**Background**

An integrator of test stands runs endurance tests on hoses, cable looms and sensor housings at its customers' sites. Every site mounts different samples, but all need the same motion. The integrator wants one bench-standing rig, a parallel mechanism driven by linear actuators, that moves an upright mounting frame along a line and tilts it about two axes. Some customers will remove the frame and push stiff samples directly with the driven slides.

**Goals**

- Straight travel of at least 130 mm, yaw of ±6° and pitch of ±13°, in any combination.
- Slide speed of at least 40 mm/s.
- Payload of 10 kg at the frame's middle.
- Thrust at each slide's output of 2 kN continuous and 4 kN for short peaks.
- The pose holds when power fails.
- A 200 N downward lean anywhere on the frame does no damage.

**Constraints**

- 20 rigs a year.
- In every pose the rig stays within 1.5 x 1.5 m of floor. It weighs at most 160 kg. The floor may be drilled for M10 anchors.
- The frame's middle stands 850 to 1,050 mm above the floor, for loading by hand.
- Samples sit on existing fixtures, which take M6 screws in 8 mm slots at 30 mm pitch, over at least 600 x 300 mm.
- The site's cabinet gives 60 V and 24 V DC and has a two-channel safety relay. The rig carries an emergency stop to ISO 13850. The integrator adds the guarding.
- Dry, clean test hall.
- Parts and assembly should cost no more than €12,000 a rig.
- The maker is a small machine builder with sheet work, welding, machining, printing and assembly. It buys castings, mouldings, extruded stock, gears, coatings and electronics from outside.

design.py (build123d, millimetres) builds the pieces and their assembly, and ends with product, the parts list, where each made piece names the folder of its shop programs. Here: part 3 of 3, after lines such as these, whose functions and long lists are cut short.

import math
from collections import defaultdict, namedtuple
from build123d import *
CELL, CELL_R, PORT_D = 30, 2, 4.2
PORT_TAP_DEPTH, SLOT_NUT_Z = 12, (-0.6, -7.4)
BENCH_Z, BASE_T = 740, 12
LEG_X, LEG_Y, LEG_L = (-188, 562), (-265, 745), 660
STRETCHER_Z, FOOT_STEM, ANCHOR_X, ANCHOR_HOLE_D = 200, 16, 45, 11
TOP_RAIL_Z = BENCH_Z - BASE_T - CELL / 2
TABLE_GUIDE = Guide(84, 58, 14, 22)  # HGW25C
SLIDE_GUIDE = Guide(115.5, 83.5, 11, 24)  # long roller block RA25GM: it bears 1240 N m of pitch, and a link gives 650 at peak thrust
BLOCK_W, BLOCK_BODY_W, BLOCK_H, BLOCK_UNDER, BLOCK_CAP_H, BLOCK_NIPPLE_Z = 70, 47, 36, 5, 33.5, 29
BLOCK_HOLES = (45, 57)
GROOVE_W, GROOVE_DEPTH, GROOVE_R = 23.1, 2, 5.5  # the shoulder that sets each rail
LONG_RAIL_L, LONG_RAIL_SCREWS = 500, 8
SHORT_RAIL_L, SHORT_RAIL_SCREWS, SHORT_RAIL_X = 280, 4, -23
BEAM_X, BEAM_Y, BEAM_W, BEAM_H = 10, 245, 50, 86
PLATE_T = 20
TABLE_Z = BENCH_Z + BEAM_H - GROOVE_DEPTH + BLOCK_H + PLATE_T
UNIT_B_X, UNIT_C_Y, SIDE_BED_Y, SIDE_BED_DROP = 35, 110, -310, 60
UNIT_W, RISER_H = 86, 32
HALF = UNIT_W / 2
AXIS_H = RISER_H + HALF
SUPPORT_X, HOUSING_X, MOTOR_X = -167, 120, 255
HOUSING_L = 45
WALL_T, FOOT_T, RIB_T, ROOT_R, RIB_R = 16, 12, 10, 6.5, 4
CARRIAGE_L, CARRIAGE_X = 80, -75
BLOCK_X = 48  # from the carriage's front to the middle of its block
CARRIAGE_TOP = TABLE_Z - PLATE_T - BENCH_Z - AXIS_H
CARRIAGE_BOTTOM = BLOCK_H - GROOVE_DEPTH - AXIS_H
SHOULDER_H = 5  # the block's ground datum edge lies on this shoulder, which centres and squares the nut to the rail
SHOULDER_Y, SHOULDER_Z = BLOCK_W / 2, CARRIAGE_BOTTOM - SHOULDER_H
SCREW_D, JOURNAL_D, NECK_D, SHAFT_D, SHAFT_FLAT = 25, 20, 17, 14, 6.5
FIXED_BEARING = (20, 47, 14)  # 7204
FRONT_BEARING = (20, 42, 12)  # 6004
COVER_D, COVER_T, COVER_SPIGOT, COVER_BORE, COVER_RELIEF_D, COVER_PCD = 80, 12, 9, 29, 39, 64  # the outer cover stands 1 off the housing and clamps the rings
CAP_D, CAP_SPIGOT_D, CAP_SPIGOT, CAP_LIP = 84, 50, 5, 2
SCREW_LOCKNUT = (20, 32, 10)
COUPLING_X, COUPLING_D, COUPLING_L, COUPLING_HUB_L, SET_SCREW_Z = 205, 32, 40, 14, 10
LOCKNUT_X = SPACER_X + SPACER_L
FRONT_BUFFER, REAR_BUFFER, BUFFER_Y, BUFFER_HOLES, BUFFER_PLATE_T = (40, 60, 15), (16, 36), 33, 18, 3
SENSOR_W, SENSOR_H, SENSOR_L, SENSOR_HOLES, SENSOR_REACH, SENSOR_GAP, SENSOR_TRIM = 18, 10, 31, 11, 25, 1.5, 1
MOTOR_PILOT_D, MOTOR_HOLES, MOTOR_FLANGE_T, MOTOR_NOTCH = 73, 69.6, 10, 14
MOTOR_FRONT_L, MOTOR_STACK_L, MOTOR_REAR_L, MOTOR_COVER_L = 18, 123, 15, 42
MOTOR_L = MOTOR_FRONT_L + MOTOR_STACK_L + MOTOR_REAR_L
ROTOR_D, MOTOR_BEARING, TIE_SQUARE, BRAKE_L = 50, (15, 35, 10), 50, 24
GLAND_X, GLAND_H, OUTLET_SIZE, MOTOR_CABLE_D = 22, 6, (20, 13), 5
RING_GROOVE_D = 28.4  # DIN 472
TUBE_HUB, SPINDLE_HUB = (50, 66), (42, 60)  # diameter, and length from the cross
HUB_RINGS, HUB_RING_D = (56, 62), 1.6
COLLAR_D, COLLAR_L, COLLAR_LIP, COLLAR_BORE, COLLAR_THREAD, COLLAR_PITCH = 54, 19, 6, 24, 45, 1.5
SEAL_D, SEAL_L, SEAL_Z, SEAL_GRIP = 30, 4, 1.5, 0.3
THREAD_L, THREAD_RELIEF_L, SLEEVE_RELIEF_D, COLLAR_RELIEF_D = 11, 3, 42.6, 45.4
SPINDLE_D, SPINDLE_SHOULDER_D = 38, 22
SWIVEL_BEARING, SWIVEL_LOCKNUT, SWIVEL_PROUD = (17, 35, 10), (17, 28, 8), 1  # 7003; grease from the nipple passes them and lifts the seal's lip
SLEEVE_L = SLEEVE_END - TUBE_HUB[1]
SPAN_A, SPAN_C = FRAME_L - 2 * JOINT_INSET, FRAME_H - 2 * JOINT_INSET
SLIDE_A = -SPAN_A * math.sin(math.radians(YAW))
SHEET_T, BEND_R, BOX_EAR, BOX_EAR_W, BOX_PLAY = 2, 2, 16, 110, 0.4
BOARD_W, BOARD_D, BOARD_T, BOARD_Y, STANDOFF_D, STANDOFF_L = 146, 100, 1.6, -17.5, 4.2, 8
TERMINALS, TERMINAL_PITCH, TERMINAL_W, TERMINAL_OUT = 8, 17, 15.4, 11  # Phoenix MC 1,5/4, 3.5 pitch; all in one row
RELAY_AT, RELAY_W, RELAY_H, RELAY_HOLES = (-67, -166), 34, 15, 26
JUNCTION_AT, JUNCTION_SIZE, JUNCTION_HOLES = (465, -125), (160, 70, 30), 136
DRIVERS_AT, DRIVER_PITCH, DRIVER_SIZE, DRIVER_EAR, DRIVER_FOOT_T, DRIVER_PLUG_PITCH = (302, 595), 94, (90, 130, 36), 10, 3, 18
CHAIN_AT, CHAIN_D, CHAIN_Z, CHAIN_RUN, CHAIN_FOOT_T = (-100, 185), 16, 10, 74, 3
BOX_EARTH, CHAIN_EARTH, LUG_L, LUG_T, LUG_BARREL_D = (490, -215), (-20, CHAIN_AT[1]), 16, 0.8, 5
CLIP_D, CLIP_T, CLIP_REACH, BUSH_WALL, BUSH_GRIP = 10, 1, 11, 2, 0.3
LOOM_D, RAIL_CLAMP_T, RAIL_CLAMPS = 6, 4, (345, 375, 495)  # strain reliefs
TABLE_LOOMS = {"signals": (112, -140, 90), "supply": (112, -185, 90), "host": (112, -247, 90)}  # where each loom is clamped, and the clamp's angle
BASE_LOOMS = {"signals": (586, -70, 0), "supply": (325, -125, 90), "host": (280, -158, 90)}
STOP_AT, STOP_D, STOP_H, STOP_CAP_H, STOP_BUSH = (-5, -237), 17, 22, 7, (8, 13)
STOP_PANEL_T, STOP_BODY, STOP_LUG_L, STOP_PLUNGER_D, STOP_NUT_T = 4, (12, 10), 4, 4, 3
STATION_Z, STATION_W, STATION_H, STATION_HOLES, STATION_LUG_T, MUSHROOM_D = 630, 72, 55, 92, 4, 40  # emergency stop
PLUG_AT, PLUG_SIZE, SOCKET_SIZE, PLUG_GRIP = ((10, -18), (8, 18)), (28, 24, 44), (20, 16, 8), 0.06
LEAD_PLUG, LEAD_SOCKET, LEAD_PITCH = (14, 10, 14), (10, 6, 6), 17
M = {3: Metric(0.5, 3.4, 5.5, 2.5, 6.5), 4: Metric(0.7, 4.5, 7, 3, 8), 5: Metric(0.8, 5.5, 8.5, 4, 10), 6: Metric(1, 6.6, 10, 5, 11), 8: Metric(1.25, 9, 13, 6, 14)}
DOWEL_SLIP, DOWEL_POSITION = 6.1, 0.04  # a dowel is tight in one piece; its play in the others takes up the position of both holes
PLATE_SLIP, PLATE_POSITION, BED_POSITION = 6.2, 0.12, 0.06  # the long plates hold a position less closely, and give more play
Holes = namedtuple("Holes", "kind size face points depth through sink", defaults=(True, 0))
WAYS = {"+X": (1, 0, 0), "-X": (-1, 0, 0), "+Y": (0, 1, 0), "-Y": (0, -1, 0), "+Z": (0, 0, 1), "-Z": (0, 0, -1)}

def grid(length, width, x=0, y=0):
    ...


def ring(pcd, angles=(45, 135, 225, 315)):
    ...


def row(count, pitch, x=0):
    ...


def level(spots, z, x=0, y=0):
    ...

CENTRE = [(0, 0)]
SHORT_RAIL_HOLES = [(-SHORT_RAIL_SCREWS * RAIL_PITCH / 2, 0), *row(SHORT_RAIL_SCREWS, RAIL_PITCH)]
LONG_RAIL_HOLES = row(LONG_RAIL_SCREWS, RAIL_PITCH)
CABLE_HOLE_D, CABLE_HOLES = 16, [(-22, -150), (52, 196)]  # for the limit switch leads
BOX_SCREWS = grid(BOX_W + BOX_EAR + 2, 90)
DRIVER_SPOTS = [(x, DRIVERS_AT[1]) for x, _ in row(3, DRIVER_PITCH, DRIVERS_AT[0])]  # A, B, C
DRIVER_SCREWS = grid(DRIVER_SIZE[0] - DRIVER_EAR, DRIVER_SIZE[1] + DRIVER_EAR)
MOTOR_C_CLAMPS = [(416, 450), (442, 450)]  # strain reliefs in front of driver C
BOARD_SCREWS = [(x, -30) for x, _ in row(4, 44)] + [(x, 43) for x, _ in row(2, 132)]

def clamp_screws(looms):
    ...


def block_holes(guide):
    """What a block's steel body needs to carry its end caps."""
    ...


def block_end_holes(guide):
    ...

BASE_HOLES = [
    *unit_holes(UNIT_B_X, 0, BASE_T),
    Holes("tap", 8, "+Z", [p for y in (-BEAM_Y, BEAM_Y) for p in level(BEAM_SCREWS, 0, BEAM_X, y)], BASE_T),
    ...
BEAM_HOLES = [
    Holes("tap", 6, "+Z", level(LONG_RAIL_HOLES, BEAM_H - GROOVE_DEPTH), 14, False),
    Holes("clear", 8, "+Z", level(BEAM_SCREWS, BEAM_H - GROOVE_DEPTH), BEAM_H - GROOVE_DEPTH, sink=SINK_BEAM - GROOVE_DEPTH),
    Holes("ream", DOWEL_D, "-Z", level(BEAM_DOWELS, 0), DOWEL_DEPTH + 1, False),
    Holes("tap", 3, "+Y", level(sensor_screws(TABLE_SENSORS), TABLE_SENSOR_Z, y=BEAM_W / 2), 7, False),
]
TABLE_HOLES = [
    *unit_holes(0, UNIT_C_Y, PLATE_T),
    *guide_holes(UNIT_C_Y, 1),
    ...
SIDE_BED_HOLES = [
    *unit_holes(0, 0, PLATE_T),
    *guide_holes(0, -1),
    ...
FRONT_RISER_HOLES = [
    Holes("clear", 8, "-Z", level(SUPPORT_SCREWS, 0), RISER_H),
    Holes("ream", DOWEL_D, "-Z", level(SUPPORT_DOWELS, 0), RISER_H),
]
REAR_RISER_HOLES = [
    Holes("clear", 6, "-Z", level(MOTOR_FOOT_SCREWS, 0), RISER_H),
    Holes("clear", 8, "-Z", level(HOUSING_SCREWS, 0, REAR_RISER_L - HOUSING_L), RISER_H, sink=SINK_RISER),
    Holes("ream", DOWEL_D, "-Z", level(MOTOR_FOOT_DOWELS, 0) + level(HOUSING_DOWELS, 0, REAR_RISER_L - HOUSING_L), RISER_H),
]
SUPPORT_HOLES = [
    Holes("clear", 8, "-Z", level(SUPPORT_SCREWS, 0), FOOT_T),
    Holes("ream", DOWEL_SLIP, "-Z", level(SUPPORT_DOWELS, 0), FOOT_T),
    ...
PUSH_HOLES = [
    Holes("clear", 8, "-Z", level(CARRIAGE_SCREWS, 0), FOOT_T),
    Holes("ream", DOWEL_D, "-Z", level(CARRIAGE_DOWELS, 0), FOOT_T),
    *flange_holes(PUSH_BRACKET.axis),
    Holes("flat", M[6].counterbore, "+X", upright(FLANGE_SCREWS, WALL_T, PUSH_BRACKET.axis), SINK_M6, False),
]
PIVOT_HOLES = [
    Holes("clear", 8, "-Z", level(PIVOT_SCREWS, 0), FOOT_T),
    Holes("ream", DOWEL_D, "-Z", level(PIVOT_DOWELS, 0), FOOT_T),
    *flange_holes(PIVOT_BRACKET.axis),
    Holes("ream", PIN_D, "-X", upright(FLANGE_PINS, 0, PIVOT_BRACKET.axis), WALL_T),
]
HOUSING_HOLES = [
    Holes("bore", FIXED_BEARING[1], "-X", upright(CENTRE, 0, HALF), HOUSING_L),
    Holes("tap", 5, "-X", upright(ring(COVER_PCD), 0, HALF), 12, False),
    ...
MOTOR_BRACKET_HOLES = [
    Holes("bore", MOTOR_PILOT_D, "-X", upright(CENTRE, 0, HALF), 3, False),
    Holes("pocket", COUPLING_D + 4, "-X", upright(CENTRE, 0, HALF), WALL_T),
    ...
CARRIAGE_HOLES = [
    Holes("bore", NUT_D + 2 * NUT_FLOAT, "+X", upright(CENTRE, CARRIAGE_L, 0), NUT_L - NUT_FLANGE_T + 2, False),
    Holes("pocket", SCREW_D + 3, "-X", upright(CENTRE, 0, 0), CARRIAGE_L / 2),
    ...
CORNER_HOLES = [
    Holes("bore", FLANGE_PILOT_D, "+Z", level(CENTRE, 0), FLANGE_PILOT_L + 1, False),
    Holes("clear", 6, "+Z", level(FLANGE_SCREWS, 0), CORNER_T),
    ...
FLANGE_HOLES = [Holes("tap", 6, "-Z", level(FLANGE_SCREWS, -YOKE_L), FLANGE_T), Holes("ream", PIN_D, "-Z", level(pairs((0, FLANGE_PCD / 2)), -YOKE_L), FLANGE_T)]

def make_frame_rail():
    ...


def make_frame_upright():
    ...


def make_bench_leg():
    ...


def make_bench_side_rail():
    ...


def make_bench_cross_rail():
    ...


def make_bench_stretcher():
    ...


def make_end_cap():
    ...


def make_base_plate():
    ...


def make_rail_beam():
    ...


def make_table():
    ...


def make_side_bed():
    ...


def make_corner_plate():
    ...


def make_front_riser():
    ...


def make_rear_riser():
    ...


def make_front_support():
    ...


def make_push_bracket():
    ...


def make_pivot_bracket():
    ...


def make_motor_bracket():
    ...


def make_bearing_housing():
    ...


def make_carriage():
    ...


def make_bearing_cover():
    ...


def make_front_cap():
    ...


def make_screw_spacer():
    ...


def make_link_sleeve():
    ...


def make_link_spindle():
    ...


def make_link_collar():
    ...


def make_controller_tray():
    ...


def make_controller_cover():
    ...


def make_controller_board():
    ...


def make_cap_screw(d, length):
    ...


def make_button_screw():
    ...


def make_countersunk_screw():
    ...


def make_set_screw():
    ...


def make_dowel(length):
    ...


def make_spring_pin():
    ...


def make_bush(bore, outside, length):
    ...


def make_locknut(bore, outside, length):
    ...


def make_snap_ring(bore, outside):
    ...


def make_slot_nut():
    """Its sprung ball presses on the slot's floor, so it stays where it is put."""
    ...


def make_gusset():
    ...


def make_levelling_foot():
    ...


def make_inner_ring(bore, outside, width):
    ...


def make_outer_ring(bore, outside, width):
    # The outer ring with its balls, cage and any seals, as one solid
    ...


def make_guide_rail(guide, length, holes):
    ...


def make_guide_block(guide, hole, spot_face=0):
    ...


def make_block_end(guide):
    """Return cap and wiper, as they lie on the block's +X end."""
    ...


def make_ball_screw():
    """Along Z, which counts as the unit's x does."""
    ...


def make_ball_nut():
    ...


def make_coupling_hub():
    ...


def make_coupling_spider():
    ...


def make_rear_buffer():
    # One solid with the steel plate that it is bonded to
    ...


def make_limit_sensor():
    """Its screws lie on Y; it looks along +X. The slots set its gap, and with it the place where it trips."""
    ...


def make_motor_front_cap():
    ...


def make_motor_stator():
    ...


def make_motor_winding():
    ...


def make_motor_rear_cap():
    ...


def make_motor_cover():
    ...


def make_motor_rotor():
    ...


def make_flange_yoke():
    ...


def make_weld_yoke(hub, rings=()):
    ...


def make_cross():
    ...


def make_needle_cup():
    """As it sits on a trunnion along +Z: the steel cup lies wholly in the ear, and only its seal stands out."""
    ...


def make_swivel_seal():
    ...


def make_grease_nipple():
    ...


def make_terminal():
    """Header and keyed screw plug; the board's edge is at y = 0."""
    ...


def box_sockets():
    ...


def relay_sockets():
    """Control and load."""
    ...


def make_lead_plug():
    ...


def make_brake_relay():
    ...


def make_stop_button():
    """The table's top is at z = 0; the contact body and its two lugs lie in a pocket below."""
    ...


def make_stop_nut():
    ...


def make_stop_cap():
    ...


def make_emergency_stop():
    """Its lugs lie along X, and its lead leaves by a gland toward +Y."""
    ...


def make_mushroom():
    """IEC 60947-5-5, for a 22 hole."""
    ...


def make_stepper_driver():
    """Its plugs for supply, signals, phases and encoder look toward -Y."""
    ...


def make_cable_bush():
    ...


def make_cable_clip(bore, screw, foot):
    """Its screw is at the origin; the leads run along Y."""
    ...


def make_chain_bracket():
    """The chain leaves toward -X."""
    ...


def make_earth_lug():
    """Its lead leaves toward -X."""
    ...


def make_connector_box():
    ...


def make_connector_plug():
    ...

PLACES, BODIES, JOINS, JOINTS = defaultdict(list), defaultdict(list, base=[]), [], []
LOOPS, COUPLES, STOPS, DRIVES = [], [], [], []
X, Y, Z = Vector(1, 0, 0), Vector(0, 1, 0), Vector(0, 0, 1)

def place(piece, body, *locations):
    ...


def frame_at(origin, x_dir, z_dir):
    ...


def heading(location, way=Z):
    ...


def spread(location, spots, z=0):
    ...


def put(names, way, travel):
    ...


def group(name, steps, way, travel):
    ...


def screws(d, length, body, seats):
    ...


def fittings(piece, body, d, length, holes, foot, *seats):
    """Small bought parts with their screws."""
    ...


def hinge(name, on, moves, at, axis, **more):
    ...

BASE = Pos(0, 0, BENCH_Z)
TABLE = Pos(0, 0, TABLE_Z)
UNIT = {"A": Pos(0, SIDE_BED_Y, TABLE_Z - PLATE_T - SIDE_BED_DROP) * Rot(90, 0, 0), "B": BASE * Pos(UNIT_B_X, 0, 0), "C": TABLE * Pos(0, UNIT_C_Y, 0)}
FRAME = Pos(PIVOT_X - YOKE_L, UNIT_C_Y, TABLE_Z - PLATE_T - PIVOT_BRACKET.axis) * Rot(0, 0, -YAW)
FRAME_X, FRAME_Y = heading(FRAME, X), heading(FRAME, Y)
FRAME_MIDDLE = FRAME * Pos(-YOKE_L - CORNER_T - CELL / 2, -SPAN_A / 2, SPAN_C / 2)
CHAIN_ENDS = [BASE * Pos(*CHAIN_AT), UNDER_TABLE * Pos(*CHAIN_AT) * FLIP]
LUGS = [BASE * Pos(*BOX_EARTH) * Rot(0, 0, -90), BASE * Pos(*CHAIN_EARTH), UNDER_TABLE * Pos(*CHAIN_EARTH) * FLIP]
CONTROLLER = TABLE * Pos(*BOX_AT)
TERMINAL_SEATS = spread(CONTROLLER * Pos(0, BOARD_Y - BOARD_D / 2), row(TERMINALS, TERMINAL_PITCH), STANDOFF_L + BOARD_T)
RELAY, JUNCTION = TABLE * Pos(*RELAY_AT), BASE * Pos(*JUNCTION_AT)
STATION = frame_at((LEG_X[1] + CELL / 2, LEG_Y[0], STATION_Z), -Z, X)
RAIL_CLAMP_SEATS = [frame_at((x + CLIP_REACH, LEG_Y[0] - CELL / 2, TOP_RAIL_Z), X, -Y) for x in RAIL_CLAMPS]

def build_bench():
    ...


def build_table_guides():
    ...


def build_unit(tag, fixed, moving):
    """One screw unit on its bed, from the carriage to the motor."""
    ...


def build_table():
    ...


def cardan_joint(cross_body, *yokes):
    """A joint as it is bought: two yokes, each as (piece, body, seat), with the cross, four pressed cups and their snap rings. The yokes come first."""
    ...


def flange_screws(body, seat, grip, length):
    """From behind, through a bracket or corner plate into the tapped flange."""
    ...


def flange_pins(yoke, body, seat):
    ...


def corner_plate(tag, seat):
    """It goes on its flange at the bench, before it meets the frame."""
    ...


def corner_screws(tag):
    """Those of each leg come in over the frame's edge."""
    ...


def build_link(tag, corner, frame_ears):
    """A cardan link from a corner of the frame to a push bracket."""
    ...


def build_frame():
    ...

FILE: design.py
def build_linkage():
    """The short joint, both links and the frame."""
    centre = FRAME.position
    fixed_seat, frame_seat = frame_at(centre, Z, -X), frame_at(centre, FRAME_Y, FRAME_X)
    joint = cardan_joint("short cross", ("Flange yoke", "table", fixed_seat), ("Flange yoke", "frame", frame_seat))
    hinge("yaw", "table", "short cross", centre, Z)
    hinge("pitch", "short cross", "frame", centre, FRAME_Y)
    short = [{"put": joint}, flange_pins(joint[0], "table", fixed_seat), flange_pins(joint[1], "frame", frame_seat), *corner_plate("B", frame_seat)]
    return [
        *build_link("A", Pos(0, -SPAN_A, 0), Z),
        *build_link("C", Pos(0, 0, SPAN_C), FRAME_Y),
        *group("frame with short joint", [*build_frame(), *group("short joint", short, FRAME_X, 20), *corner_screws("B")], -X, 60),
        flange_screws("table", fixed_seat, WALL_T, 25),
        *corner_screws("C"),
        *corner_screws("A"),
    ]


def loom_clamps(body, plate, looms):
    return fittings("Loom clamp", body, 3, 6, CENTRE, CLIP_T, *[plate * Pos(*spot) * Rot(0, 0, loom[2]) for spot, loom in zip(clamp_screws(looms), looms.values())])


def lead_plugs(body, unit, location, sockets):
    seats = [location * socket for socket in sockets]
    names = place("Lead plug", body, *seats)
    JOINS.extend([name, *unit, "press"] for name in names)  # plugged in and latched
    return put(names, heading(seats[0]), 10)


def build_electrics():
    board_seat, relay = CONTROLLER * Pos(0, BOARD_Y), place("Brake relay", "table", RELAY)
    tray, board = place("Controller tray", "table", CONTROLLER), place("Controller board", "table", board_seat * Pos(0, 0, STANDOFF_L))
    standoffs, terminals = place("Standoff", "table", *spread(board_seat, BOARD_SCREWS)), place("Terminal", "table", *TERMINAL_SEATS)
    box, plugs = place("Connector box", "base", JUNCTION), place("Connector plug", "base", *spread(JUNCTION, PLUG_AT, JUNCTION_SIZE[2]))
    JOINS.extend([name, *box, "press"] for name in plugs)  # plugged in and latched
    JOINS.extend([name, *tray, "press"] for name in standoffs)  # self-clinching
    JOINS.extend([name, *board, "solder"] for name in terminals)  # only the header is soldered, and its plug pulls off
    return [
        *group("controller", [
            {"put": tray},
            put(standoffs, -Z, 12),
            {"group": "board with terminals", "steps": [{"put": board}, put(terminals, Z, 10)]},
            {"put": ["@board with terminals"], "path": [[0, 15, 0], [0, 0, 50]]},
            screws(3, 6, "table", spread(board_seat, BOARD_SCREWS, STANDOFF_L + BOARD_T)),
        ], Z, 30),
        put(place("Controller cover", "table", CONTROLLER), Z, 50),
        screws(4, 10, "table", spread(CONTROLLER, BOX_SCREWS, 2 * SHEET_T)),
        put(relay, Z, 20),
        screws(3, 16, "table", spread(RELAY, row(2, RELAY_HOLES), RELAY_H - 5)),
        *[lead_plugs("table", relay, RELAY, [socket]) for socket in relay_sockets()],
        put(place("Stepper driver", "base", *spread(BASE, DRIVER_SPOTS)), Z, 20),
        screws(4, 10, "base", [seat for driver in spread(BASE, DRIVER_SPOTS) for seat in spread(driver, DRIVER_SCREWS, DRIVER_FOOT_T)]),
        put(box, Z, 20),
        put(plugs, Z, 20),
        screws(4, 10, "base", spread(JUNCTION, row(2, JUNCTION_HOLES), 3)) | {"travel": 45},
        *[lead_plugs("base", box, JUNCTION, side) for side in box_sockets().values()],
        put(place("Emergency stop", "base", STATION) + place("Emergency stop button", "base", STATION * Pos(0, 0, STATION_H)), X, 60),
        screws(6, 12, "base", spread(STATION, row(2, STATION_HOLES), STATION_LUG_T)),
        *loom_clamps("table", TABLE, TABLE_LOOMS),
        *loom_clamps("base", BASE, BASE_LOOMS),
        *fittings("Cable clamp", "base", 6, 12, CENTRE, RAIL_CLAMP_T, *RAIL_CLAMP_SEATS),
        *fittings("Cable clamp", "base", 6, 12, CENTRE, RAIL_CLAMP_T, *spread(BASE, MOTOR_C_CLAMPS)),
    ]


def cable(d, colour, leaves, arrives, *legs):
    """legs: a body, then the points that it carries. The cable leaves and arrives along the given ways and runs smoothly between."""
    stations = [(body, Vector(point)) for body, *points in legs for point in points]
    chords = [(b - a).normalized() for (_, a), (_, b) in zip(stations, stations[1:])]
    ways = [leaves, *[(a + b).normalized() for a, b in zip(chords, chords[1:])], arrives]
    return {"d": d, "finish": f"{colour} plastic", "through": [[body, list(point), list(way)] for (body, point), way in zip(stations, ways)]}


def clamped(plate, loom, strand=None):
    """The way through a loom's clamp, for its only cable or for one strand of three."""
    x, y, angle = loom
    u, v = (0, 0) if strand is None else ring(LOOM_D / 2, (210, 90, 330))[strand]
    return [(plate * Pos(x, y) * Rot(0, 0, angle) * Pos(u, along, CLIP_T + LOOM_D / 2 + v)).position for along in (10, 5, -5, -10)]


def over_edge(number):
    """Up through a clamp on the bench's rail, and clear over the base plate's edge."""
    x, y = RAIL_CLAMPS[number], LEG_Y[0] - CELL / 2 - CLIP_T - MOTOR_CABLE_D / 2
    return [*[(x, y, TOP_RAIL_Z + z) for z in (-16, -8, 8, 22)], (x, y + 6, BENCH_Z + 10), (x + 4, y + 22, BENCH_Z + 15)]

def build_cables():
    pin = lambda number, x=0: (TERMINAL_SEATS[number - 1] * Pos(x, -TERMINAL_OUT, 4)).position
    plug = lambda face, k, out=0: (JUNCTION * box_sockets()[face][k] * Pos(0, 0, LEAD_PLUG[2] + out)).position
    relay = lambda k: (RELAY * relay_sockets()[k] * Pos(0, 0, LEAD_PLUG[2])).position
    motor = lambda tag, x: (UNIT[tag] * Pos(MOTOR_X + MOTOR_L + x, 0, AXIS_H)).position - Z * (HALF + GLAND_H)
    phases, feedback = lambda tag: motor(tag, -MOTOR_REAR_L / 2), lambda tag: motor(tag, GLAND_X)
    host_plug = (JUNCTION * Pos(*PLUG_AT[1], JUNCTION_SIZE[2] + PLUG_SIZE[2])).position
    # Over the leads that lie on the base plate, then down through the clamp
    gripped = lambda k: [*level([(-CLIP_REACH, -60)], BENCH_Z + 16, *MOTOR_C_CLAMPS[k]),
                         *level([(-CLIP_REACH, along) for along in (-16, -8, 8, 16)], BENCH_Z + CLIP_T + MOTOR_CABLE_D / 2, *MOTOR_C_CLAMPS[k])]
    driver = lambda k, port: Vector(*DRIVER_SPOTS[k], BENCH_Z) + Vector(row(4, DRIVER_PLUG_PITCH)[port][0], -DRIVER_SIZE[1] / 2 - TERMINAL_OUT, DRIVER_SIZE[2] / 2)
    to_driver = lambda start, k, port, z: [*level([(start.X, start.Y + 60), (start.X, 110), (start.X, 170), (driver(k, port).X, 420), (driver(k, port).X, 460)], BENCH_Z + z), driver(k, port)]
    slack = lambda k: [("table", *clamped(TABLE, TABLE_LOOMS["supply"], k), (160, -190 + 6 * k, 876), (190, -186 + 6 * k, 826)),
                       ("base", (192 - 6 * k, -160, 764), *level([(182 - 6 * k, -120), (205, -84 + 6 * k), (255, -90 + 6 * k), (290, -122 + 3 * k)], BENCH_Z + 5),
                        *clamped(BASE, BASE_LOOMS["supply"], k), plug("-X", k))]
    red, blue = "#c0281e", "#2a62a8"
    sheaths = [(6, "black"), (6, "black"), (MOTOR_CABLE_D, red), (MOTOR_CABLE_D, "grey")]
    ports = [(k, port) for k, count in enumerate((4, 2, 2)) for port in range(count)]
    cables = [
        cable(MOTOR_CABLE_D, red, -Z, Y, ("table", phases("A"), (390, -380, 650)), ("base", (340, -345, 575), (330, -300, 630), *over_edge(0), (415, -228, 748), plug("-Y", 2, 20), plug("-Y", 2))),
        cable(MOTOR_CABLE_D, "grey", -Z, Y, ("table", feedback("A"), (430, -380, 660)), ("base", (410, -345, 585), (385, -300, 635), *over_edge(1), (432, -232, 748), plug("-Y", 3, 20), plug("-Y", 3))),
        *[cable(*sheaths[port], Y, Y, ("base", plug("+Y", n), *to_driver(plug("+Y", n), k, port, 4))) for n, (k, port) in enumerate(ports)],
        cable(MOTOR_CABLE_D, red, -Z, Y, ("base", phases("B"), phases("B") + Vector(0, 18, -15), *to_driver(phases("B"), 1, 2, 11))),
        cable(MOTOR_CABLE_D, "grey", -Z, Y, ("base", feedback("B"), feedback("B") + Vector(0, 18, -15), *to_driver(feedback("B"), 1, 3, 11))),
        cable(MOTOR_CABLE_D, red, -Z, Y, ("table", phases("C"), (400, 150, 810)), ("base", (410, 270, 762), *gripped(0), driver(2, 2))),
        cable(MOTOR_CABLE_D, "grey", -Z, Y, ("table", feedback("C"), (440, 160, 815)), ("base", (455, 280, 762), *gripped(1), driver(2, 3))),
        cable(MOTOR_CABLE_D, "white", Y, Y, ("base", (STATION * Pos(0, STATION_W / 2 + 2 * GLAND_H, STATION_H / 2)).position, (575, -185, 640), (510, -215, 660), (496, -262, 672),
                                             *over_edge(2), (536, -235, 748), plug("-Y", 4, 20), plug("-Y", 4))),
        cable(LOOM_D, "black", -Y, -Z, ("table", pin(1), (-95, -132, 898), (-122, -200, 890), (-116, -285, 893), (-70, -322, 893), (10, -310, 895), (62, -258, 895), *clamped(TABLE, TABLE_LOOMS["host"])),
              ("base", (190, -222, 888), (262, -188, 858), (285, -170, 815), (252, -160, 790), (235, -158, 766), *clamped(BASE, BASE_LOOMS["host"]), (345, -152, 772), (425, -110, 868), host_plug)),
        cable(3, red, X, X, ("table", relay(1), (30, -188, 885)), *slack(0)),
        cable(3, red, -Y, X, ("table", pin(4, 2), (20, -165, 898)), *slack(1)),
        cable(3, "white", -Y, X, ("table", pin(3), (5, -140, 906), (60, -172, 894)), *slack(2)),
        cable(2, red, -Y, -Y, ("table", pin(4, -5), (-30, -117, 887), (-56, -121, 886), relay(0))),
    ]
    for k, number in enumerate((6, 7, 8)):  # the blue cables end at the connector box, short of the cabinet
        cables.append(cable(3, blue, -Y, -X, ("table", pin(number), (55 + 10 * k, -143 + 5 * k, 890), *clamped(TABLE, TABLE_LOOMS["signals"], k)),
                            ("base", (200, -85, 850 + 4 * k), (290, -60, 818 + 4 * k), (385, -56, 820 + 4 * k), (490, -56, 842 + 4 * k), (555 + 4 * k, -35, 826), (578 + 4 * k, -18, 772),
                             *clamped(BASE, BASE_LOOMS["signals"], k), plug("+X", 2 - k))))

    (low, high), bend = [(seat * Pos(0, 0, CHAIN_Z)).position for seat in CHAIN_ENDS], (TABLE_Z - PLATE_T - BENCH_Z) / 2 - CHAIN_Z
    loop = [("base", low, -X), ("base", low - X * CHAIN_RUN, -X), ("table", low + Vector(-CHAIN_RUN - bend, 0, bend), Z), ("table", high - X * CHAIN_RUN, X), ("table", high, X)]
    barrels, earth = [(seat * Pos(-LUG_L, 0, LUG_BARREL_D / 2)).position for seat in LUGS], "#6f9a2c"
    cables += [
        {"d": CHAIN_D, "finish": "black plastic", "through": [[body, list(point), list(way)] for body, point, way in loop]},
        cable(3, earth, -Y, -Y, ("base", (BOX_EARTH[0], JUNCTION_AT[1] - JUNCTION_SIZE[1] / 2, BENCH_Z + JUNCTION_SIZE[2] / 2), barrels[0])),
        cable(3, earth, -X, -X, ("base", barrels[1], low + X * 20, low)),
        cable(3, earth, -X, -X, ("table", barrels[2], high + X * 20, high)),
    ]

    # The leads of the stop button and the limit switches of A and C run under the table and rise in front of the controller; those of B run along the base plate to the connector box
    (rise_x, rise_y), (drop_x, drop_y), under = *CABLE_HOLES, TABLE_Z - PLATE_T - 7
    tail = lambda number: (PLACES["Limit sensor"][number] * Pos(SENSOR_REACH - SENSOR_L, 0, SENSOR_H / 2)).position
    for k, side in enumerate((-2, 2)):
        b, c, a = tail(k), tail(2 + k), tail(4 + k)
        rise = lambda y: [(rise_x + side, rise_y + y, z) for z in (under + 9, TABLE_Z + 2)]
        stop_x, stop_y = STOP_AT[0] + side, STOP_AT[1]
        cables += [
            cable(1.6, (red, "black")[k], -Z, Y, ("table", (stop_x, stop_y, TABLE_Z - STOP_PANEL_T - STOP_BODY[1] - STOP_LUG_L), (stop_x, stop_y + 12, under),
                                                  (rise_x + side, rise_y - 40, under), (rise_x + side, rise_y - 14, under), *rise(0), (10, side - 135, TABLE_Z + 22), pin(8, 3.5 + side))),
            cable(2, "black", -Z, Y, ("base", b, (b.X + 30, -205 - 2 * side, BENCH_Z + 4), (b.X + 50, -204 - 2 * side, BENCH_Z + 4), (280, -200 - 2 * side, BENCH_Z + 4), (380, -200 - 2 * side, BENCH_Z + 4), plug("-Y", k))),
            cable(2, "black", Y, Y, ("table", c, (drop_x + 9 * side, drop_y, TABLE_Z + 12), (drop_x + side, drop_y, TABLE_Z - 2), (drop_x + side, drop_y, under + 9),
                                     (drop_x + side, drop_y - 14, under), (drop_x + side, 140, under), (drop_x + side, -50, under), (drop_x + side, -80, under), (rise_x + side + 8, rise_y + 16, under), *rise(2), pin(2, side))),
            cable(2, "black", -Z, Y, ("table", a, a + Vector(0, 15, -14), a + Vector(0, 31, 0), a + Vector(0, 32, 20), (side, a.Y + 32, under - 34), (side, a.Y + 33, under - 16), (side, a.Y + 49, under),
                                      (side, -215, under), (rise_x + side, rise_y - 42, under), (rise_x + side, rise_y - 18, under), *rise(-2), pin(5, side))),
        ]
    return cables


def copies(piece, shape):
    return [location * shape for location in PLACES[piece]]


def made(folder, material, finish, **more):
    return {"folder": folder, "material": material, "finish": finish, **more}


def bought(name, material, finish, grams, *threads, **more):
    return {"bought": name, "material": material, "finish": finish, "grams": grams, **({"threads": list(threads)} if threads else {}), **more}


def held(holes, datums, *features, position=DOWEL_POSITION):
    """A piece's drawing: its datums, the position of its dowel holes, and the sizes that line a screw up with its guides."""
    seats = [{"at": list(Vector(point) - Vector(WAYS[pattern.face]) * 4), "size": "H9" if pattern.size == PLATE_SLIP else "H7", "position": position}
             for pattern in holes if pattern.kind == "ream" for point in pattern.points]
    return {"general": "ISO 2768-mK", "datums": datums, "features": [*features, *seats]}


def thread(male, d, pitch, z0, z1):
    return {"male": male, "d": d, "pitch": pitch, "from": [0, 0, z0], "to": [0, 0, z1]}


def tapped(holes):
    """The threads of a bought part's tapped holes."""
    return [{"male": False, "d": size, "pitch": M[size].pitch, "from": list(point), "to": list(Vector(point) - Vector(WAYS[face]) * depth)}
            for kind, size, face, points, depth, _, _ in holes if kind == "tap" for point in points]


if __name__ == "__main__":
    order = [*build_bench(), *build_table_guides(), *build_unit("B", "base", "table"), *build_table(), *build_linkage(), *build_electrics()]
    motor_bore = MOTOR_BEARING[0] + 0.06
    assembly = Compound(children=[
        *copies("Base plate", make_base_plate()),  # Base plate
        *copies("Bench leg", make_bench_leg()),  # Bench leg
        *copies("Bench side rail", make_bench_side_rail()),  # Bench side rail
        *copies("Bench cross rail", make_bench_cross_rail()),  # Bench cross rail
        *copies("Bench stretcher", make_bench_stretcher()),  # Bench stretcher
        *copies("Rail beam", make_rail_beam()),  # Rail beam
        *copies("Table", make_table()),  # Table
        *copies("Side bed", make_side_bed()),  # Side bed
        *copies("Front riser", make_front_riser()),  # Front riser
        *copies("Rear riser", make_rear_riser()),  # Rear riser
        *copies("Front support", make_front_support()),  # Front support
        *copies("Front cap", make_front_cap()),  # Front cap
        *copies("Bearing housing", make_bearing_housing()),  # Bearing housing
        *copies("Bearing cover", make_bearing_cover()),  # Bearing cover
        *copies("Screw spacer", make_screw_spacer()),  # Screw spacer
        *copies("Motor bracket", make_motor_bracket()),  # Motor bracket
        *copies("Carriage", make_carriage()),  # Carriage
        *copies("Push bracket", make_push_bracket()),  # Push bracket
        *copies("Pivot bracket", make_pivot_bracket()),  # Pivot bracket
        *copies("Link sleeve", make_link_sleeve()),  # Link sleeve
        *copies("Link spindle", make_link_spindle()),  # Link spindle
        *copies("Link collar", make_link_collar()),  # Link collar
        *copies("Frame rail", make_frame_rail()),  # Frame rail
        *copies("Frame upright", make_frame_upright()),  # Frame upright
        *copies("Corner plate", make_corner_plate()),  # Corner plate
        *copies("End cap", make_end_cap()),  # End cap
        *copies("Controller tray", make_controller_tray()),  # Controller tray
        *copies("Controller cover", make_controller_cover()),  # Controller cover
        *copies("Controller board", make_controller_board()),  # Controller board
        *copies("Motor front cap", make_motor_front_cap()),  # Motor front cap
        *copies("Motor stator", make_motor_stator()),  # Motor stator
        *copies("Motor winding", make_motor_winding()),  # Motor winding
        *copies("Motor rear cap", make_motor_rear_cap()),  # Motor rear cap
        *copies("Motor cover", make_motor_cover()),  # Motor cover
        *copies("Motor rotor", make_motor_rotor()),  # Motor rotor
        *copies("Motor bearing", make_bush(motor_bore, *MOTOR_BEARING[1:])),  # Motor bearing
        *copies("Motor tie screw", make_cap_screw(3, 140)),  # Motor tie screw
        *copies("Motor brake", make_bush(motor_bore, 68, BRAKE_L)),  # Motor brake
        *copies("Motor encoder", make_bush(motor_bore, 44, 13)),  # Motor encoder
        *copies("Coupling hub", make_coupling_hub()),  # Coupling hub
        *copies("Coupling spider", make_coupling_spider()),  # Coupling spider
        *copies("Ball screw", make_ball_screw()),  # Ball screw
        *copies("Ball nut", make_ball_nut()),  # Ball nut
        *copies("Long guide rail", make_guide_rail(TABLE_GUIDE, LONG_RAIL_L, LONG_RAIL_HOLES)),  # Long guide rail
        *copies("Short guide rail", make_guide_rail(SLIDE_GUIDE, SHORT_RAIL_L, SHORT_RAIL_HOLES)),  # Short guide rail
        *copies("Table block", make_guide_block(TABLE_GUIDE, 8)),  # Table block
        *copies("Table block end", make_block_end(TABLE_GUIDE)),  # Table block end
        *copies("Table block screw", make_cap_screw(3, 16)),  # Table block screw
        *copies("Block nipple", make_grease_nipple()),  # Block nipple
        *copies("Carriage block", make_guide_block(SLIDE_GUIDE, 6.8, M[6].counterbore)),  # Carriage block
        *copies("Carriage block end", make_block_end(SLIDE_GUIDE)),  # Carriage block end
        *copies("Carriage block screw", make_cap_screw(3, 16)),  # Carriage block screw
        *copies("Fixed bearing inner ring", make_inner_ring(*FIXED_BEARING)),  # Fixed bearing inner ring
        *copies("Fixed bearing outer ring", make_outer_ring(*FIXED_BEARING)),  # Fixed bearing outer ring
        *copies("Front bearing inner ring", make_inner_ring(*FRONT_BEARING)),  # Front bearing inner ring
        *copies("Front bearing outer ring", make_outer_ring(*FRONT_BEARING)),  # Front bearing outer ring
        *copies("Swivel bearing inner ring", make_inner_ring(*SWIVEL_BEARING)),  # Swivel bearing inner ring
        *copies("Swivel bearing outer ring", make_outer_ring(*SWIVEL_BEARING)),  # Swivel bearing outer ring
        *copies("Screw locknut", make_locknut(*SCREW_LOCKNUT)),  # Screw locknut
        *copies("Swivel locknut", make_locknut(*SWIVEL_LOCKNUT)),  # Swivel locknut
        *copies("Circlip", make_snap_ring(JOURNAL_D - 1, 23.4)),  # Circlip
        *copies("Flange yoke", make_flange_yoke()),  # Flange yoke
        *copies("Tube yoke", make_weld_yoke(TUBE_HUB, HUB_RINGS)),  # Tube yoke
        *copies("Spindle yoke", make_weld_yoke(SPINDLE_HUB)),  # Spindle yoke
        *copies("Cross", make_cross()),  # Cross
        *copies("Needle cup", make_needle_cup()),  # Needle cup
        *copies("Snap ring", make_snap_ring(23, RING_GROOVE_D)),  # Snap ring
        *copies("Grease nipple", make_grease_nipple()),  # Grease nipple
        *copies("Swivel seal", make_swivel_seal()),  # Swivel seal
        *copies("Front buffer", make_bush(FRONT_BUFFER[0], FRONT_BUFFER[1] + BUSH_GRIP, FRONT_BUFFER[2])),  # Front buffer
        *copies("Rear buffer", make_rear_buffer()),  # Rear buffer
        *copies("Limit sensor", make_limit_sensor()),  # Limit sensor
        *copies("Terminal", make_terminal()),  # Terminal
        *copies("Brake relay", make_brake_relay()),  # Brake relay
        *copies("Stop button", make_stop_button()),  # Stop button
        *copies("Panel nut", make_stop_nut()),  # Panel nut
        *copies("Button cap", make_stop_cap()),  # Button cap
        *copies("Emergency stop", make_emergency_stop()),  # Emergency stop
        *copies("Emergency stop button", make_mushroom()),  # Emergency stop button
        *copies("Stepper driver", make_stepper_driver()),  # Stepper driver
        *copies("Cable bush", make_cable_bush()),  # Cable bush
        *copies("Cable clip", make_cable_clip(CLIP_D, 3, CLIP_T)),  # Cable clip
        *copies("Loom clamp", make_cable_clip(LOOM_D, 3, CLIP_T)),  # Loom clamp
        *copies("Cable clamp", make_cable_clip(MOTOR_CABLE_D, 6, RAIL_CLAMP_T)),  # Cable clamp
        *copies("Lead plug", make_lead_plug()),  # Lead plug
        *copies("Chain bracket", make_chain_bracket()),  # Chain bracket
        *copies("Earth lug", make_earth_lug()),  # Earth lug
        *copies("Connector box", make_connector_box()),  # Connector box
        *copies("Connector plug", make_connector_plug()),  # Connector plug
        *copies("Gusset", make_gusset()),  # Gusset
        *copies("Slot nut", make_slot_nut()),  # Slot nut
        *copies("Levelling foot", make_levelling_foot()),  # Levelling foot
        *copies("Standoff", make_bush(3, STANDOFF_D, STANDOFF_L)),  # Standoff
        *copies("Dowel 6x20", make_dowel(20)),  # Dowel 6x20
        *copies("Dowel 6x50", make_dowel(50)),  # Dowel 6x50
        *copies("Spring pin", make_spring_pin()),  # Spring pin
        *copies("Set screw M5x8", make_set_screw()),  # Set screw M5x8
        *copies("Button screw M5x12", make_button_screw()),  # Button screw M5x12
        *copies("Countersunk screw M6x20", make_countersunk_screw()),  # Countersunk screw M6x20
        *copies("Screw M3x6", make_cap_screw(3, 6)),  # Screw M3x6
        *copies("Screw M3x16", make_cap_screw(3, 16)),  # Screw M3x16
        *copies("Screw M4x10", make_cap_screw(4, 10)),  # Screw M4x10
        *copies("Screw M5x16", make_cap_screw(5, 16)),  # Screw M5x16
        *copies("Screw M6x12", make_cap_screw(6, 12)),  # Screw M6x12
        *copies("Screw M6x16", make_cap_screw(6, 16)),  # Screw M6x16
        *copies("Screw M6x20", make_cap_screw(6, 20)),  # Screw M6x20
        *copies("Screw M6x25", make_cap_screw(6, 25)),  # Screw M6x25
        *copies("Screw M6x30", make_cap_screw(6, 30)),  # Screw M6x30
        *copies("Screw M6x50", make_cap_screw(6, 50)),  # Screw M6x50
        *copies("Screw M8x25", make_cap_screw(8, 25)),  # Screw M8x25
        *copies("Screw M8x30", make_cap_screw(8, 30)),  # Screw M8x30
        *copies("Screw M8x35", make_cap_screw(8, 35)),  # Screw M8x35
        *copies("Screw M8x55", make_cap_screw(8, 55)),  # Screw M8x55
        *copies("Screw M8x80", make_cap_screw(8, 80)),  # Screw M8x80
    ])

    ALLOY, EXTRUDED, STEEL = "aluminium 6061-T6", "aluminium 6063-T6", "structural steel S355"
    BLACK, BRIGHT, PAINT = "black anodised", "aluminium", "black paint"
    MOTOR = "NEMA 34 closed-loop stepper motor 86 x 156, 12 N m, 6 A, 60 V, with 24 V brake 4 N m and 1000-line encoder, shaft cut to 24"
    PLATED = ("Screw M5x16", "Screw M6x25", "Screw M6x30", "Screw M8x25", "Screw M8x55")
    BALL_SCREW = "ball screw SFU2505, 25 x 5, C7, with flanged nut and machined ends"
    COUPLING = "jaw coupling 32 x 40, bores 14 and 14, 9 N m"
    LONG_GUIDE = "profile rail guide HGR25 x 500 with two blocks HGW25CA, class H"
    SHORT_GUIDE = "roller profile rail guide size 25 x 280, holes at 60, with long block RA25GM"
    CARDAN = "cardan joint 27 x 75, assembled, with forged flange or weld yokes; flanges turned, tapped and drilled to order"
    EMERGENCY = "emergency stop station, 40 mushroom, turn to release, two positively opening contacts 24 V 3 A, with gland"
    FIXED = "angular contact ball bearing 7204 B 2RS, 20 x 47 x 14, matched DF pair with light preload"
    SWIVEL = "angular contact ball bearing 7003 B, open, 17 x 35 x 10, matched DF pair with light preload"

    product = {
        "name": "Three-screw parallel tilting platform",
        "yearly": 20,
        "pieces": {
            "Base plate": made("base_plate", ALLOY, "#565656 paint"),
            "Bench leg": made("bench_leg", EXTRUDED, BRIGHT),
            "Bench side rail": made("bench_side_rail", EXTRUDED, BRIGHT),
            "Bench cross rail": made("bench_cross_rail", EXTRUDED, BRIGHT),
            "Bench stretcher": made("bench_stretcher", EXTRUDED, BRIGHT),
            "Rail beam": made("rail_beam", ALLOY, BLACK),
            "Table": made("table", ALLOY, BLACK),
            "Side bed": made("side_bed", ALLOY, BLACK),
            "Front riser": made("front_riser", ALLOY, BLACK),
            "Rear riser": made("rear_riser", ALLOY, BLACK),
            "Front support": made("front_support", ALLOY, BLACK),
            "Front cap": made("front_cap", ALLOY, BRIGHT),
            "Bearing housing": made("bearing_housing", ALLOY, "dark grey anodised"),
            "Bearing cover": made("bearing_cover", ALLOY, BRIGHT),
            "Screw spacer": made("screw_spacer", "steel C45", "blackened steel"),
            "Motor bracket": made("motor_bracket", ALLOY, BLACK),
            "Carriage": made("carriage", ALLOY, BLACK),
            "Push bracket": made("push_bracket", ALLOY, BLACK),
            "Pivot bracket": made("pivot_bracket", ALLOY, BLACK),
            "Link sleeve": made("link_sleeve", STEEL, PAINT, threads=[thread(True, COLLAR_THREAD, COLLAR_PITCH, SLEEVE_L, SLEEVE_L - THREAD_L)]),
            "Link spindle": made("link_spindle", STEEL, PAINT),
            "Link collar": made("link_collar", STEEL, PAINT, threads=[thread(False, COLLAR_THREAD, COLLAR_PITCH, COLLAR_L, COLLAR_LIP + THREAD_RELIEF_L)]),
            "Frame rail": made("frame_rail", EXTRUDED, BRIGHT),
            "Frame upright": made("frame_upright", EXTRUDED, BRIGHT),
            "Corner plate": made("corner_plate", ALLOY, BLACK),
            "End cap": made("end_cap", "acetal (POM)", "black plastic"),
            "Controller tray": made("controller_tray", "steel DC01", PAINT),
            "Controller cover": made("controller_cover", "steel DC01", PAINT),
            "Controller board": made("controller_board", "FR4", "green plastic"),
            "Motor front cap": bought(MOTOR, "aluminium", BRIGHT, 260),
            "Motor stator": bought(MOTOR, "steel", PAINT, 2700),
            "Motor winding": bought(MOTOR, "copper", "copper", 500),
            "Motor rear cap": bought(MOTOR, "aluminium", BRIGHT, 190),
            "Motor cover": bought(MOTOR, "aluminium", PAINT, 120),
            "Motor rotor": bought(MOTOR, "steel", "steel", 1600),
            "Motor bearing": bought(MOTOR, "steel", "steel", 45),
            "Motor tie screw": bought(MOTOR, "steel", "blackened steel", 8),
            "Motor brake": bought(MOTOR, "steel", "zinc steel", 480),
            "Motor encoder": bought(MOTOR, "plastic", "black plastic", 30),
            "Coupling hub": bought(COUPLING, "aluminium", BRIGHT, 30, {"male": False, "d": 5, "pitch": 0.8, "from": [0, COUPLING_D / 2, SET_SCREW_Z], "to": [0, SHAFT_FLAT, SET_SCREW_Z]}),
            "Coupling spider": bought(COUPLING, "plastic", "white plastic", 4),
            "Ball screw": bought(BALL_SCREW, "steel", "steel", 1200, thread(True, JOURNAL_D, 1, LOCKNUT_X + SCREW_LOCKNUT[2] + 1, LOCKNUT_X - 3)),
            "Ball nut": bought(BALL_SCREW, "steel", "steel", 380),
            "Long guide rail": bought(LONG_GUIDE, "steel", "steel", 1600),
            "Short guide rail": bought(SHORT_GUIDE, "steel", "steel", 950),
            "Table block": bought(LONG_GUIDE, "steel", "blackened steel", 560, *tapped([*block_holes(TABLE_GUIDE), Holes("tap", 8, "+Z", level(grid(*BLOCK_HOLES), BLOCK_H), TABLE_GUIDE.flange)])),
            "Table block end": bought(LONG_GUIDE, "plastic", "black plastic", 14, *tapped(block_end_holes(TABLE_GUIDE))),
            "Table block screw": bought(LONG_GUIDE, "steel", "blackened steel", 1, thread(True, 3, 0.5, 0, -16)),
            "Block nipple": bought(LONG_GUIDE, "steel", "zinc steel", 3, thread(True, 6, 1, 0, -5)),
            "Carriage block": bought(SHORT_GUIDE, "steel", "blackened steel", 1000, *tapped(block_holes(SLIDE_GUIDE))),
            "Carriage block end": bought(SHORT_GUIDE, "plastic", "black plastic", 18),
            "Carriage block screw": bought(SHORT_GUIDE, "steel", "blackened steel", 1, thread(True, 3, 0.5, 0, -16)),
            "Fixed bearing inner ring": bought(FIXED, "steel", "steel", 35),
            "Fixed bearing outer ring": bought(FIXED, "steel", "steel", 75),
            "Front bearing inner ring": {"bought": "BEARING 6004"},
            "Front bearing outer ring": {"bought": "BEARING 6004"},
            "Swivel bearing inner ring": bought(SWIVEL, "steel", "steel", 13),
            "Swivel bearing outer ring": bought(SWIVEL, "steel", "steel", 27),
            "Screw locknut": bought("self-locking bearing locknut M20x1", "steel", "blackened steel", 35, thread(False, JOURNAL_D, 1, 0, SCREW_LOCKNUT[2])),
            "Swivel locknut": bought("self-locking bearing locknut M17x1", "steel", "blackened steel", 22, thread(False, SWIVEL_LOCKNUT[0], 1, 0, SWIVEL_LOCKNUT[2])),
            "Circlip": bought("circlip DIN 471 20 x 1.2", "spring steel", "blackened steel", 1.3, flexible=True),
            "Flange yoke": bought(CARDAN, "steel", PAINT, 710, *tapped(FLANGE_HOLES)),
            "Tube yoke": bought(CARDAN, "steel", PAINT, 720),
            "Spindle yoke": bought(CARDAN, "steel", PAINT, 560),
            "Cross": bought(CARDAN, "steel", "blackened steel", 200),
            "Needle cup": bought(CARDAN, "steel", "blackened steel", 45),
            "Snap ring": bought(CARDAN, "spring steel", "blackened steel", 2, flexible=True),
            "Swivel seal": bought("rotary shaft seal 22 x 30 x 4, NBR", "rubber NBR", "black rubber", 2),
            "Grease nipple": bought("grease nipple DIN 71412 A M6", "steel", "blackened steel", 3, thread(True, 6, 1, 0, -5)),
            "Front buffer": bought("polyurethane buffer ring 60 x 40 x 15, 90 Shore A", "TPU", "black rubber", 28),
            "Rear buffer": bought("polyurethane buffer block 36 x 16 x 26, 95 Shore A, on a steel plate", "TPU", "black rubber", 25),
            "Limit sensor": bought("inductive limit and home switch 18 x 10 x 31, 4 mm range, 24 V NPN, normally closed", "plastic", "black plastic", 15),
            "Terminal": bought("pluggable terminal block, 4 poles, 3.5 pitch, 8 A, keyed", "plastic", "grey plastic", 5),
            "Brake relay": bought("solid-state relay 24 V 5 A with freewheel diode and two keyed sockets", "plastic", "black plastic", 30),
            "Stop button": bought("miniature panel push button M8x0.75, normally closed, 24 V 1 A, solder lugs", "brass", "chrome", 6, thread(True, STOP_BUSH[0], 0.75, STOP_BUSH[1], -STOP_PANEL_T)),
            "Panel nut": bought("panel nut M8x0.75", "brass", "blackened steel", 1, thread(False, STOP_BUSH[0], 0.75, 0, STOP_NUT_T)),
            "Button cap": bought("push-on button cap 17", "plastic", "red plastic", 1),
            "Emergency stop": bought(EMERGENCY, "plastic", "yellow plastic", 150),
            "Emergency stop button": bought(EMERGENCY, "plastic", "red plastic", 45),
            "Stepper driver": bought("closed-loop stepper driver 150 x 90 x 36, 80 V, 8.2 A peak, with settable current limit, following-error alarm and keyed plugs", "aluminium", PAINT, 500),
            "Cable bush": bought("push-in cable grommet 12 x 16 x 20", "rubber", "black rubber", 2),
            "Cable clip": bought("coated steel P-clip 10", "steel", "black plastic", 3),
            "Loom clamp": bought("coated steel P-clip 6", "steel", "black plastic", 2),
            "Cable clamp": bought("screw-on cable clamp 5, with hole for M6", "plastic", "black plastic", 2),
            "Lead plug": bought("keyed latching cable plug, 2 to 10 poles, 3 A a pole", "plastic", "black plastic", 4),
            "Chain bracket": bought("end bracket for a drag chain 16 high, R50", "plastic", "black plastic", 8),
            "Earth lug": bought("toothed ring terminal M4 for 2.5 mm2", "copper", "zinc steel", 1.5),
            "Connector box": bought("connector box 160 x 70 x 30 with terminal strip, branch fuses and a keyed socket for each lead", "plastic", "white plastic", 220),
            "Connector plug": bought("keyed multipole plug, 10 A a pole", "plastic", "#b4b4b0 plastic", 35),
            "Gusset": bought("die-cast corner gusset 30 x 30 for slot 8", "aluminium", PAINT, 20),
            "Slot nut": bought("slot nut M6 for slot 8, with spring ball", "steel", "zinc steel", 9, thread(False, 6, 1, *SLOT_NUT_Z)),
            # The bench stands by itself in every pose. On site each foot takes an M10 floor anchor: 800 N on the extended frame lift each rear foot with 90 N
            "Levelling foot": bought("bolt-down levelling foot 50, M8, with lock nut and anchor lug", "steel", "blackened steel", 220, thread(True, 8, 1.25, 0, FOOT_STEM)),
            "Standoff": {"bought": "STANDOFF M3x8"},
            "Dowel 6x20": {"bought": "ISO2338 6x20"},
            "Dowel 6x50": {"bought": "ISO2338 6x50"},
            "Spring pin": bought("slotted spring pin ISO 8752 6 x 16", "spring steel", "blackened steel", 2.2),
            "Set screw M5x8": {"bought": "ISO4026 M5x8"},
            "Button screw M5x12": {"bought": "ISO7380 M5x12", "finish": "zinc steel"},
            "Countersunk screw M6x20": {"bought": "ISO10642 M6x20"},
            **{piece: {"bought": piece.replace("Screw", "ISO4762"), "finish": "zinc steel" if piece in PLATED else "blackened steel"} for piece in PLACES if piece.startswith("Screw M")},
        },
        "bodies": BODIES,
        "joins": JOINS,
        "joints": JOINTS,
        "loops": LOOPS,  # one at each of the two cups that hold an outer cross to the frame
        "couples": COUPLES,
        "stops": STOPS,
        "drives": DRIVES,
        "carries": [{"on": ["Frame upright-2"], "newtons": 100}],
        "tools": [{"on": "Frame upright-2", "at": list((FRAME_MIDDLE * Pos(-CELL / 2, 0)).position), "payload_kg": 10}],
        # Supply, from the cabinet through the connector box (the cabinet, with its power units, safety relay and two contactors with coil suppressors, is left out):
        #   60 V, 8 A, behind the contactors: three closed-loop stepper drivers limited to 2.3 A, each by a 3 A fuse in the box and a black cable of 2 x 0.75 mm2
        #   24 V, 2 A: controller (J4, 0.2 A), six limit switches (10 mA each), three brakes (0.5 A each, through the brake relay, also behind the contactors)
        #   5 V, 1 A: converter on the controller board, for its logic and the drivers' optocouplers
        # Motors A, B, C: a red cable of 4 x 0.5 mm2 each to their drivers, that of A through the box. Encoder and brake: a grey shielded cable each
        # A second black cable from the box to each driver holds its step, direction, enable, alarm and brake cores; cores are drawn as their cable
        # Limit switches: C to J2, B through the box to J3, A to J5. Step, direction, enable: J6 and J7, through the box. Host: J1
        # Emergency stop: its two contacts go by the white cable and the box to the live side of the safety relay's two channels, which watch for shorts
        #   and welded contactors. It cuts the 60 V and closes the brakes; none of this circuit passes the controller board
        # J8.1: the drivers' alarms and a dry contact of the safety relay, in series. J8.3: the stop button on the table, a 2 mA input that ends the move
        # Earth: from the box to the base plate, and from there through the drag chain to the table; the coat is masked under each lug
        "cables": build_cables(),

        # With the guides' own 0.04, a nut's seat lies within 0.2 of its screw at worst, and the nut floats 0.3
        "tolerances": {
            "Base plate": held(BASE_HOLES, [[0, 0, 0]], position=PLATE_POSITION),
            "Rail beam": held(BEAM_HOLES, [[0, 0, 0]], {"at": [0, 0, BEAM_H - GROOVE_DEPTH], "place": 0.03}),
            "Table": held(TABLE_HOLES, [[0, -100, 0]], {"at": [SHORT_RAIL_X, UNIT_C_Y, -GROOVE_DEPTH], "place": 0.05}, position=PLATE_POSITION),
            "Side bed": held(SIDE_BED_HOLES, [[0, -30, 0]], {"at": [SHORT_RAIL_X, 0, -GROOVE_DEPTH], "place": 0.03}, position=BED_POSITION),
            "Front riser": held(FRONT_RISER_HOLES, [[10, 0, 0]], {"at": [10, 0, RISER_H], "place": 0.03}),
            "Rear riser": held(REAR_RISER_HOLES, [[10, 0, 0]], {"at": [10, 0, RISER_H], "place": 0.03}),
            "Front support": held(SUPPORT_HOLES, [[30, 0, 0], [0, 0, 5]], {"at": [CAP_SPIGOT, 0, HALF], "size": "H7", "position": 0.05}),
            "Bearing housing": held(HOUSING_HOLES, [[HOUSING_L / 2, 0, 0], [0, 0, 5]], {"at": [HOUSING_L / 2, 0, HALF], "size": "H7", "position": 0.05, "ra": 0.8}, {"at": [HOUSING_L, 0, 5], "place": 0.1}),
            "Motor bracket": held(MOTOR_BRACKET_HOLES, [[30, 0, 0], [0, 0, 3]], {"at": [2, 0, HALF + MOTOR_PILOT_D / 2], "size": "H7", "position": 0.05}),
            "Carriage": held(CARRIAGE_HOLES, [[BLOCK_X, 0, CARRIAGE_BOTTOM], [BLOCK_X, SHOULDER_Y, CARRIAGE_BOTTOM - SHOULDER_H / 2]], {"at": [BLOCK_X, 0, CARRIAGE_TOP], "place": 0.03},
                             {"at": [CARRIAGE_L - 10, 0, 0], "position": 0.05}, {"at": [CARRIAGE_L, SHOULDER_Y, 0], "place": 0.02}),
            "Push bracket": held(PUSH_HOLES, [[30, 0, 0]]),
            "Pivot bracket": held(PIVOT_HOLES, [[30, 0, 0], [0, 0, 5]]),
            "Corner plate": held(CORNER_HOLES, [[0, -30, 0]]),
            "Bearing cover": {"datums": [[0, COVER_PCD / 2, COVER_T]], "features": [{"at": [0, COVER_RELIEF_D / 2 + 2, COVER_T + COVER_SPIGOT], "place": 0.05}]},
            "Front cap": {"features": [{"at": [0, 0, COVER_T], "size": "H7", "ra": 0.8}]},
            "Link sleeve": {"features": [{"at": [0, 0, SLEEVE_L - SWIVEL_BEARING[2]], "size": "H7", "ra": 0.8}]},
            "Link spindle": {"features": [{"at": [SWIVEL_BEARING[0] / 2, 0, -SWIVEL_BEARING[2]], "size": "js6", "ra": 0.8}, {"at": [SPINDLE_SHOULDER_D / 2, 0, SEAL_L], "size": "h9", "ra": 0.8}]},
        },
        # Screws, set screws and link collars go in with medium thread lock, except where they hold plastic or an earth lug
        # The second beam is set parallel to the first by a dial, within the play of its dowels
        # Supports and ball nut are tightened again once the carriage has run from end to end, and the links are propped until the frame is on
        "order": order,
        "show": [
            {"move": {"slide A": -SLIDE_A, "slide B": -60}, "seconds": 1.5},
            {"move": {"slide A": 140, "slide C": 60}, "seconds": 1.5},
            {"move": {"slide A": 40, "slide B": 50, "slide C": -55}, "seconds": 2.4},
            {"move": {"slide A": 0, "slide B": 0, "slide C": 0}, "seconds": 1.2},
        ],
        "spec": {"grams": 127000, "volts": 60},
    }
